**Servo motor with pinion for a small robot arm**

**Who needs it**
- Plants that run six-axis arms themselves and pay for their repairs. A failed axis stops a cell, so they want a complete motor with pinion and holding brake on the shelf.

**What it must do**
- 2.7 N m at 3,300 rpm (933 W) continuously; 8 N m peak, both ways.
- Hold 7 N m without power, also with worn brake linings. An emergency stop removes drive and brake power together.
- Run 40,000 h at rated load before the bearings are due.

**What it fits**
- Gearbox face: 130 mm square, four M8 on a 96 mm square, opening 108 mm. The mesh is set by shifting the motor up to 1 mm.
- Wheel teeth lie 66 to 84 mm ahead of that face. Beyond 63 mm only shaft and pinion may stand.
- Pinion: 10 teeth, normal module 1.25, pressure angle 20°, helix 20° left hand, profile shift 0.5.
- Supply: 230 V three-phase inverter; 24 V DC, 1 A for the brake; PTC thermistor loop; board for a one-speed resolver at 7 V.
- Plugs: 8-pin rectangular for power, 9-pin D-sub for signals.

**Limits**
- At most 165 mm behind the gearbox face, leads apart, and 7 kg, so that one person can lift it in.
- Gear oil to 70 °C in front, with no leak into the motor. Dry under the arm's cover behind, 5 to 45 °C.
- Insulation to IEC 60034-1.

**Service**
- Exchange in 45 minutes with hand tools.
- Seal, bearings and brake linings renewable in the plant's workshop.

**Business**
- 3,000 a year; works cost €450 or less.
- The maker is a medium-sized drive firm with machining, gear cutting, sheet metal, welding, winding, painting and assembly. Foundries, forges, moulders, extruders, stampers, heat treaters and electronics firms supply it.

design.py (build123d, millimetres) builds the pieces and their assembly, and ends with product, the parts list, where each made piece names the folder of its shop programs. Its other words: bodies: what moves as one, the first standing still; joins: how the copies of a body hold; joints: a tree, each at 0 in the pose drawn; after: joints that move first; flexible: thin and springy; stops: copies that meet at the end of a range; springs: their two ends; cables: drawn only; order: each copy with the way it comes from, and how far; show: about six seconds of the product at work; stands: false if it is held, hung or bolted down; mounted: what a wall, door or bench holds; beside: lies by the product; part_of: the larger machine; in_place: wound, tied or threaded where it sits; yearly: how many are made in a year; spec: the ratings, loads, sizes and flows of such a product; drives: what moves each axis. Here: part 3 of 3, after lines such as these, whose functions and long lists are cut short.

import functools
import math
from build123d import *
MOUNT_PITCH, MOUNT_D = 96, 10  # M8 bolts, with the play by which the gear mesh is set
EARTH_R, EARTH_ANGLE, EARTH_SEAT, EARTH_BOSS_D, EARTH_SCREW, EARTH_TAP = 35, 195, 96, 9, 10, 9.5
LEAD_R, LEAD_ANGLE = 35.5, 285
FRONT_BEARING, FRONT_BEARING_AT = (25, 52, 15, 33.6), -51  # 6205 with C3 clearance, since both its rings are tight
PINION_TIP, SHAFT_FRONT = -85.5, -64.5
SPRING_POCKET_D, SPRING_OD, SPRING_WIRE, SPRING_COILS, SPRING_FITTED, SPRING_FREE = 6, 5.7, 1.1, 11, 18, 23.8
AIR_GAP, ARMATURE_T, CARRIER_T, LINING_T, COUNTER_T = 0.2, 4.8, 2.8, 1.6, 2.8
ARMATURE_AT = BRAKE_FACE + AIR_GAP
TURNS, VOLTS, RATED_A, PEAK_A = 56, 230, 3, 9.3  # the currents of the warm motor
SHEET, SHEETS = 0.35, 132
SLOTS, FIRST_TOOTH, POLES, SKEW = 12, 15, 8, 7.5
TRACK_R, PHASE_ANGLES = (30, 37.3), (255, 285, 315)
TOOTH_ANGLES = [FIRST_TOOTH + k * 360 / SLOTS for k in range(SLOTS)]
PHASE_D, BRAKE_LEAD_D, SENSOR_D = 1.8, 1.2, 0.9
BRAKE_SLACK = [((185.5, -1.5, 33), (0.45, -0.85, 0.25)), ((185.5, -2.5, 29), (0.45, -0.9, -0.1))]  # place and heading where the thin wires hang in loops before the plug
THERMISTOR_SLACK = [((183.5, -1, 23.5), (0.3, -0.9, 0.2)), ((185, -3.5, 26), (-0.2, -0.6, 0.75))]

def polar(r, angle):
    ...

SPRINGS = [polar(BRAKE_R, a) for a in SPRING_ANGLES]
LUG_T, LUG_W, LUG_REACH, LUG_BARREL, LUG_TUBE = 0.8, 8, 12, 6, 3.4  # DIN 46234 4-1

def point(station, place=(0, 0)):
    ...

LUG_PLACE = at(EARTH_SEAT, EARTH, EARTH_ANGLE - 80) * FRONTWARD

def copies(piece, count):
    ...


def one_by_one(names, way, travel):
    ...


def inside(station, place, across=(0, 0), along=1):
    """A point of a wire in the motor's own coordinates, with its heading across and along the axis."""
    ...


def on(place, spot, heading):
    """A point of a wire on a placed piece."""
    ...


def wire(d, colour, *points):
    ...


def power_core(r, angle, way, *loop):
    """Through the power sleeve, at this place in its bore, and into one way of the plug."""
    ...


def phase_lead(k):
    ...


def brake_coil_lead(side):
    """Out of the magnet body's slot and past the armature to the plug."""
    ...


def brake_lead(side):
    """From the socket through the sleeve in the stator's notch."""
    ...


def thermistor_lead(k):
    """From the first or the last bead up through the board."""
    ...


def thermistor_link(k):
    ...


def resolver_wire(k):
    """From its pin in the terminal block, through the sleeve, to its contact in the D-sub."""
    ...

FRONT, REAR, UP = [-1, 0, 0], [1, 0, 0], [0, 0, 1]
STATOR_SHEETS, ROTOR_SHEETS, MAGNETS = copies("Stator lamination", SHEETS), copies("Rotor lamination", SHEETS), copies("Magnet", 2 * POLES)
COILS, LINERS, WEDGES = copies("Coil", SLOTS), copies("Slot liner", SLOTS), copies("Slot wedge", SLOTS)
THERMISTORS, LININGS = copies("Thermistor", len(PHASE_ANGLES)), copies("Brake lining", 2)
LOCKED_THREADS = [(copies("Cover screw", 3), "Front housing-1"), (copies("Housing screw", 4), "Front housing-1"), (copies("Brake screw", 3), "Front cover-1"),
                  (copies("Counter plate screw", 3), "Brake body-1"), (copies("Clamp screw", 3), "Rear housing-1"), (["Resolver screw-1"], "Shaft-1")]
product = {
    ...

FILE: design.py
    "bodies": {  # the friction disc turns with the rotor, but also floats on its hub when the brake is open
        "stator": ["Front housing-1"],
        "rotor": ["Shaft-1", "Pinion-1", "Front bearing inner ring-1", "Circlip-1", "Hub spacer-1", "Brake hub-1", "Key-1", "Friction disc-1", *LININGS, *ROTOR_SHEETS, *MAGNETS, "Magnet band-1", "Balance ring-1",
                  "Rear bearing inner ring-1", "Resolver rotor-1", "Resolver washer-1", "Resolver screw-1"],
        "armature": ["Armature-1"],
    },
    "joins": [
        ["Pinion-1", "Shaft-1", "press"], ["Balance ring-1", "Shaft-1", "press"], ["Front bearing outer ring-1", "Front cover-1", "press"], ["Front cover-1", "Nose-1", "press"],
        ["Front bearing inner ring-1", "Shaft-1", "press"], ["Rear bearing inner ring-1", "Shaft-1", "press"], ["Shaft seal-1", "Front cover-1", "press"],
        ["Circlip-1", "Shaft-1", "snap"], ["Dowel-1", "Front housing-1", "press"], ["Stator pin-1", "Front housing-1", "press"], ["Dowel-2", "Brake body-1", "press"],
        ["Cable tie-1", "Power sleeve-1", "clamp"],  # it grips the cores through the sleeve, and a pull on the lead ends here, against the back wall
        ["Power sleeve-1", "Grommet-1", "press"],  # a snug fit in rubber
        *[[sheet, "Shaft-1", "press"] for sheet in ROTOR_SHEETS],
        *[[piece, "Front housing-1", "press"] for piece in (*STATOR_SHEETS, "Nose-1")],  # shrunk in, in one heat
        *[[a, b, "glue"] for stack in (STATOR_SHEETS, ROTOR_SHEETS) for a, b in zip(stack, stack[1:])],  # baked together by their bonding varnish
        *[[magnet, ROTOR_SHEETS[SHEETS // 4 + k // POLES * SHEETS // 3], "glue"] for k, magnet in enumerate(MAGNETS)],  # to every sheet under it
        ["Magnet band-1", "Magnet-1", "glue"],  # to every magnet
        *[[screw, piece, "glue"] for screws, piece in LOCKED_THREADS for screw in screws],  # thread locker
        *[[coil, "Connection board-1", "solder"] for coil in COILS],
        *[[bead, COILS[TOOTH_ANGLES.index(angle)], "glue"] for bead, angle in zip(THERMISTORS, PHASE_ANGLES)],
        *[[piece, "Winding resin-1", "glue"] for piece in (*COILS, *WEDGES, "Insulator-1", "Insulator-2", "Connection board-1")],  # potted
        *[[piece, "Brake resin-1", "glue"] for piece in ("Brake body-1", "Brake coil tape-1")], ["Brake coil tape-1", "Brake coil-1", "glue"], ["Brake lead bush-1", "Brake resin-1", "glue"],
        *[[lining, "Friction disc-1", "glue"] for lining in LININGS],  # bonded hot, under pressure
        ["Brake plug-1", "Counter plate-1", "snap"], ["Brake socket-1", "Front housing-1", "glue"], ["Notch sleeve-1", "Brake socket-1", "press"],
        ["Resolver stator-1", "Resolver can-1", "glue"],
        ["Rating label-1", "Front housing-1", "glue"], ["Resolver label-1", "Resolver can-1", "glue"],
    ],
    "joints": [
        {"name": "shaft", "type": "hinge", "on": "stator", "moves": "rotor", "at": point(FRONT_BEARING_AT), "axis": REAR, "after": {"brake": AIR_GAP}},
        {"name": "brake", "type": "slide", "on": "stator", "moves": "armature", "at": point(ARMATURE_AT), "axis": FRONT, "range": [0, AIR_GAP]},  # the brake coil pulls it
    ],
    "stops": [{"joint": "brake", "at": AIR_GAP, "between": ["Armature-1", "Brake body-1"]}, {"joint": "brake", "at": 0, "between": ["Armature-1", LININGS[0]]}],
    "springs": [{"copy": name, "from": ["stator", point(ARMATURE_AT - SPRING_FITTED, p)], "to": ["armature", point(ARMATURE_AT, p)]} for name, p in zip(copies("Brake spring", len(SPRINGS)), SPRINGS)],
    "drives": [
        {"joint": "shaft", "by": ["Coil-1", "Magnet-1"], "rated": 2.7, "peak": 8, "speed": 19800, "brake": True},
    ],
    # Drive, fuses, measurement board and stop circuit are the robot's; the leads end at the two plugs.
    # Phases: inverter, 230 V, 3 A rated, 9.3 A peak; red, white and blue 0.75 mm2 to the connection board and its 12 coils.
    # Earth: dark green 0.75 mm2 to the lug in the rear housing
    # Brake: 24 V DC, 0.86 A, from the robot's brake output; two light blue 0.25 mm2 to the brake's socket, and on from its plug to the coil. The stop button takes it away with the inverter's power.
    # Thermistors: PTC loop of the controller, 2.5 V, 1 mA; thin black and thin blue, through the three beads in series.
    # Resolver: 7 V, 38 mA from the measurement board; excitation, sine and cosine pairs in the D-sub.
    "cables": [
        wire(PHASE_D, "red", *phase_lead(0), *power_core(1.3, 135, 0)),
        wire(PHASE_D, "white", *phase_lead(1), *power_core(1.3, 225, 4)),
        wire(PHASE_D, "#1c2f9c", *phase_lead(2), *power_core(1.3, 315, 5)),
        wire(PHASE_D, "#143c20", on(LUG_PLACE, (LUG_REACH - LUG_BARREL + 1, 0, LUG_TUBE / 2), (1, 0, 0)), on(LUG_PLACE, (LUG_REACH + 1, 0, LUG_TUBE / 2), (1, 0, 0)), inside(EARTH_SEAT - 4, polar(LEAD_R, LEAD_ANGLE - 25), polar(1, LEAD_ANGLE + 65), 0), *power_core(1.3, 45, 1)),
        *[wire(BRAKE_LEAD_D, "#1f86d8", *brake_coil_lead(side)) for side in (-1, 1)],
        wire(BRAKE_LEAD_D, "#1f86d8", *brake_lead(-1), *power_core(2, 180, 3, BRAKE_SLACK[0])),
        wire(BRAKE_LEAD_D, "#1f86d8", *brake_lead(1), *power_core(2, 270, 7, BRAKE_SLACK[1])),
        wire(SENSOR_D, "black", *thermistor_lead(0), *power_core(1.9, 0, 6, THERMISTOR_SLACK[0])),
        wire(SENSOR_D, "#1c2f9c", *thermistor_lead(1), *power_core(1.9, 90, 2, THERMISTOR_SLACK[1])),
        *[wire(SENSOR_D, "yellow", *thermistor_link(k)) for k in range(2)],
        *[wire(SENSOR_D, colour, *resolver_wire(k)) for k, colour in enumerate(("black", "blue", "red", "white", "orange", "yellow"))],
    ],
    "order": [  # the wires are left out: they come with their pieces, are drawn through the power sleeve before its tie is closed, and get their outer plugs last
        {"group": "stator pack", "steps": [
            {"put": STATOR_SHEETS[:1]}, *one_by_one(STATOR_SHEETS[1:], REAR, 5),
            {"put": LINERS, "from": REAR, "travel": 55},
            {"put": ["Insulator-1"], "from": FRONT, "travel": 10}, {"put": ["Insulator-2"], "from": REAR, "travel": 10},
            {"put": COILS, "in_place": "wound"},
            {"put": WEDGES, "from": REAR, "travel": 65},
            {"put": THERMISTORS, "from": REAR, "travel": 15}, {"put": ["Connection board-1"], "from": REAR, "travel": 10},
            {"put": ["Winding resin-1"], "in_place": "poured"}]},
        {"group": "brake coil", "steps": [{"put": ["Brake coil-1"]}, {"put": ["Brake coil tape-1"], "in_place": "wound"}]},
        {"group": "disc", "steps": [{"put": ["Friction disc-1"]}, {"put": LININGS[:1], "from": FRONT, "travel": 5}, {"put": LININGS[1:], "from": REAR, "travel": 5}]},
        {"group": "counter plate", "steps": [{"put": ["Counter plate-1"]}, {"put": ["Brake plug-1"], "from": REAR, "travel": 10}]},
        {"group": "brake socket", "steps": [{"put": ["Brake socket-1"]}, {"put": ["Notch sleeve-1"], "from": REAR, "travel": 5}]},
        {"group": "brake", "steps": [
            {"put": ["Brake body-1"]}, {"put": ["Dowel-2"], "from": FRONT, "travel": 10}, *one_by_one(["@brake coil", "Brake lead bush-1"], REAR, 20),
            {"put": ["Brake resin-1"], "in_place": "poured"},
            {"put": copies("Brake spring", 6), "from": REAR, "travel": 20}, {"put": copies("Brake spacer", 3), "from": REAR, "travel": 15},
            *one_by_one(["Armature-1", "@disc", "@counter plate"], REAR, 15), {"put": copies("Counter plate screw", 3), "from": REAR, "travel": 25}]},
        {"group": "cover", "steps": [
            {"put": ["Front cover-1"]}, {"put": ["Shaft seal-1"], "from": FRONT, "travel": 12}, {"put": ["Cover O-ring-1"], "from": REAR, "travel": 20}]},
        {"group": "rotor core", "steps": [{"put": ROTOR_SHEETS[:1]}, *one_by_one(ROTOR_SHEETS[1:], REAR, 5)]},
        {"group": "rotor", "steps": [
            {"put": ["Shaft-1"]}, {"put": ["Pinion-1"], "from": FRONT, "travel": 45},
            *one_by_one(["@rotor core", "Balance ring-1"], REAR, 130),
            {"put": MAGNETS[:POLES], "from": FRONT, "travel": 130}, {"put": MAGNETS[POLES:], "from": REAR, "travel": 105}, {"put": ["Magnet band-1"], "from": REAR, "travel": 130},
            {"put": ["Rear bearing inner ring-1", "Rear bearing outer ring-1"], "from": REAR, "travel": 60},
            {"put": ["Key-1"], "from": UP, "travel": 20}, *one_by_one(["Brake hub-1", "Hub spacer-1", "@brake", "Bearing keeper-1"], FRONT, 105),
            {"put": ["Front bearing inner ring-1", "Front bearing outer ring-1"], "from": FRONT, "travel": 55},
            *one_by_one(["Circlip-1", "@cover"], FRONT, 55), {"put": copies("Brake screw", 3), "from": REAR, "travel": 50}]},
        {"group": "nose", "steps": [{"put": ["Nose-1"]}, {"put": ["Nose O-ring-1"], "from": REAR, "travel": 10}]},
        {"group": "lead", "steps": [{"put": ["Power sleeve-1"]}, {"put": ["Cable tie-1"], "in_place": "tied"}]},
        {"group": "rear end", "steps": [
            {"put": ["Rear housing-1"]}, {"put": ["Grommet-1"], "from": REAR, "travel": 12}, {"put": ["@lead"], "from": FRONT, "travel": 115},
            *one_by_one(["Earth lug-1", "Lock washer-1", "Earth screw-1", "Shim ring-1", "Wave washer-1"], FRONT, 50)]},
        {"group": "resolver", "steps": [
            {"put": ["Resolver can-1"]}, {"put": ["Resolver stator-1", "Resolver terminal block-1", "Resolver rotor-1"], "from": REAR, "travel": 30}, {"put": ["Resolver label-1"], "from": [0, -1, -0.8], "travel": 20}]},
        {"put": ["Front housing-1"]}, {"put": ["Stator pin-1"], "from": FRONT, "travel": 30},
        {"put": ["@stator pack"], "from": REAR, "travel": 70}, {"put": ["@nose"], "from": FRONT, "travel": 10}, {"put": ["Dowel-1"], "from": REAR, "travel": 10},
        {"put": ["@brake socket"], "from": FRONT, "travel": 125}, {"put": ["@rotor"], "from": FRONT, "travel": 200},
        {"put": copies("Sealing washer", 3), "from": FRONT, "travel": 10}, {"put": copies("Cover screw", 3), "from": FRONT, "travel": 80},
        {"put": ["@rear end"], "from": REAR, "travel": 80}, {"put": copies("Housing screw", 4), "from": REAR, "travel": 65},
        *one_by_one(["@resolver", "Resolver washer-1", "Resolver screw-1"], REAR, 30),
        {"put": copies("Resolver clamp", 3), "from": REAR, "travel": 30}, {"put": copies("Clamp screw", 3), "from": REAR, "travel": 35},
        {"put": ["Signal sleeve-1"], "from": UP, "travel": 30}, {"put": ["Signal plug shell-1", "Signal plug insert-1"], "from": REAR, "travel": 30}, {"put": ["Power plug-1"], "from": REAR, "travel": 50},
        {"put": ["Rating label-1"], "from": UP, "travel": 20}, {"put": ["Flange O-ring-1", "Heat label-1", "Shock label-1"], "from": UP, "travel": 20},
    ],
    "show": [
        {"move": {"brake": AIR_GAP}, "seconds": 0.4},
        {"move": {"shaft": 1080}, "seconds": 2.6},
        {"move": {"shaft": 0}, "seconds": 2.6},
        {"move": {"brake": 0}, "seconds": 0.4},
    ],
    "spec": {
        "grams": 6100,
        "volts": VOLTS,
        "watts": 933,
        "mates": [["Front housing-1", f"holes {MOUNT_PITCH}"]],
        "loads": [{"joint": "shaft", "newton_metres": 8}, {"on": "Pinion-1", "newtons": 1300, "way": [0, 0, -1], "at": point((PINION_TIP + SHAFT_FRONT) / 2)}],  # the tooth force at peak torque
    },
}
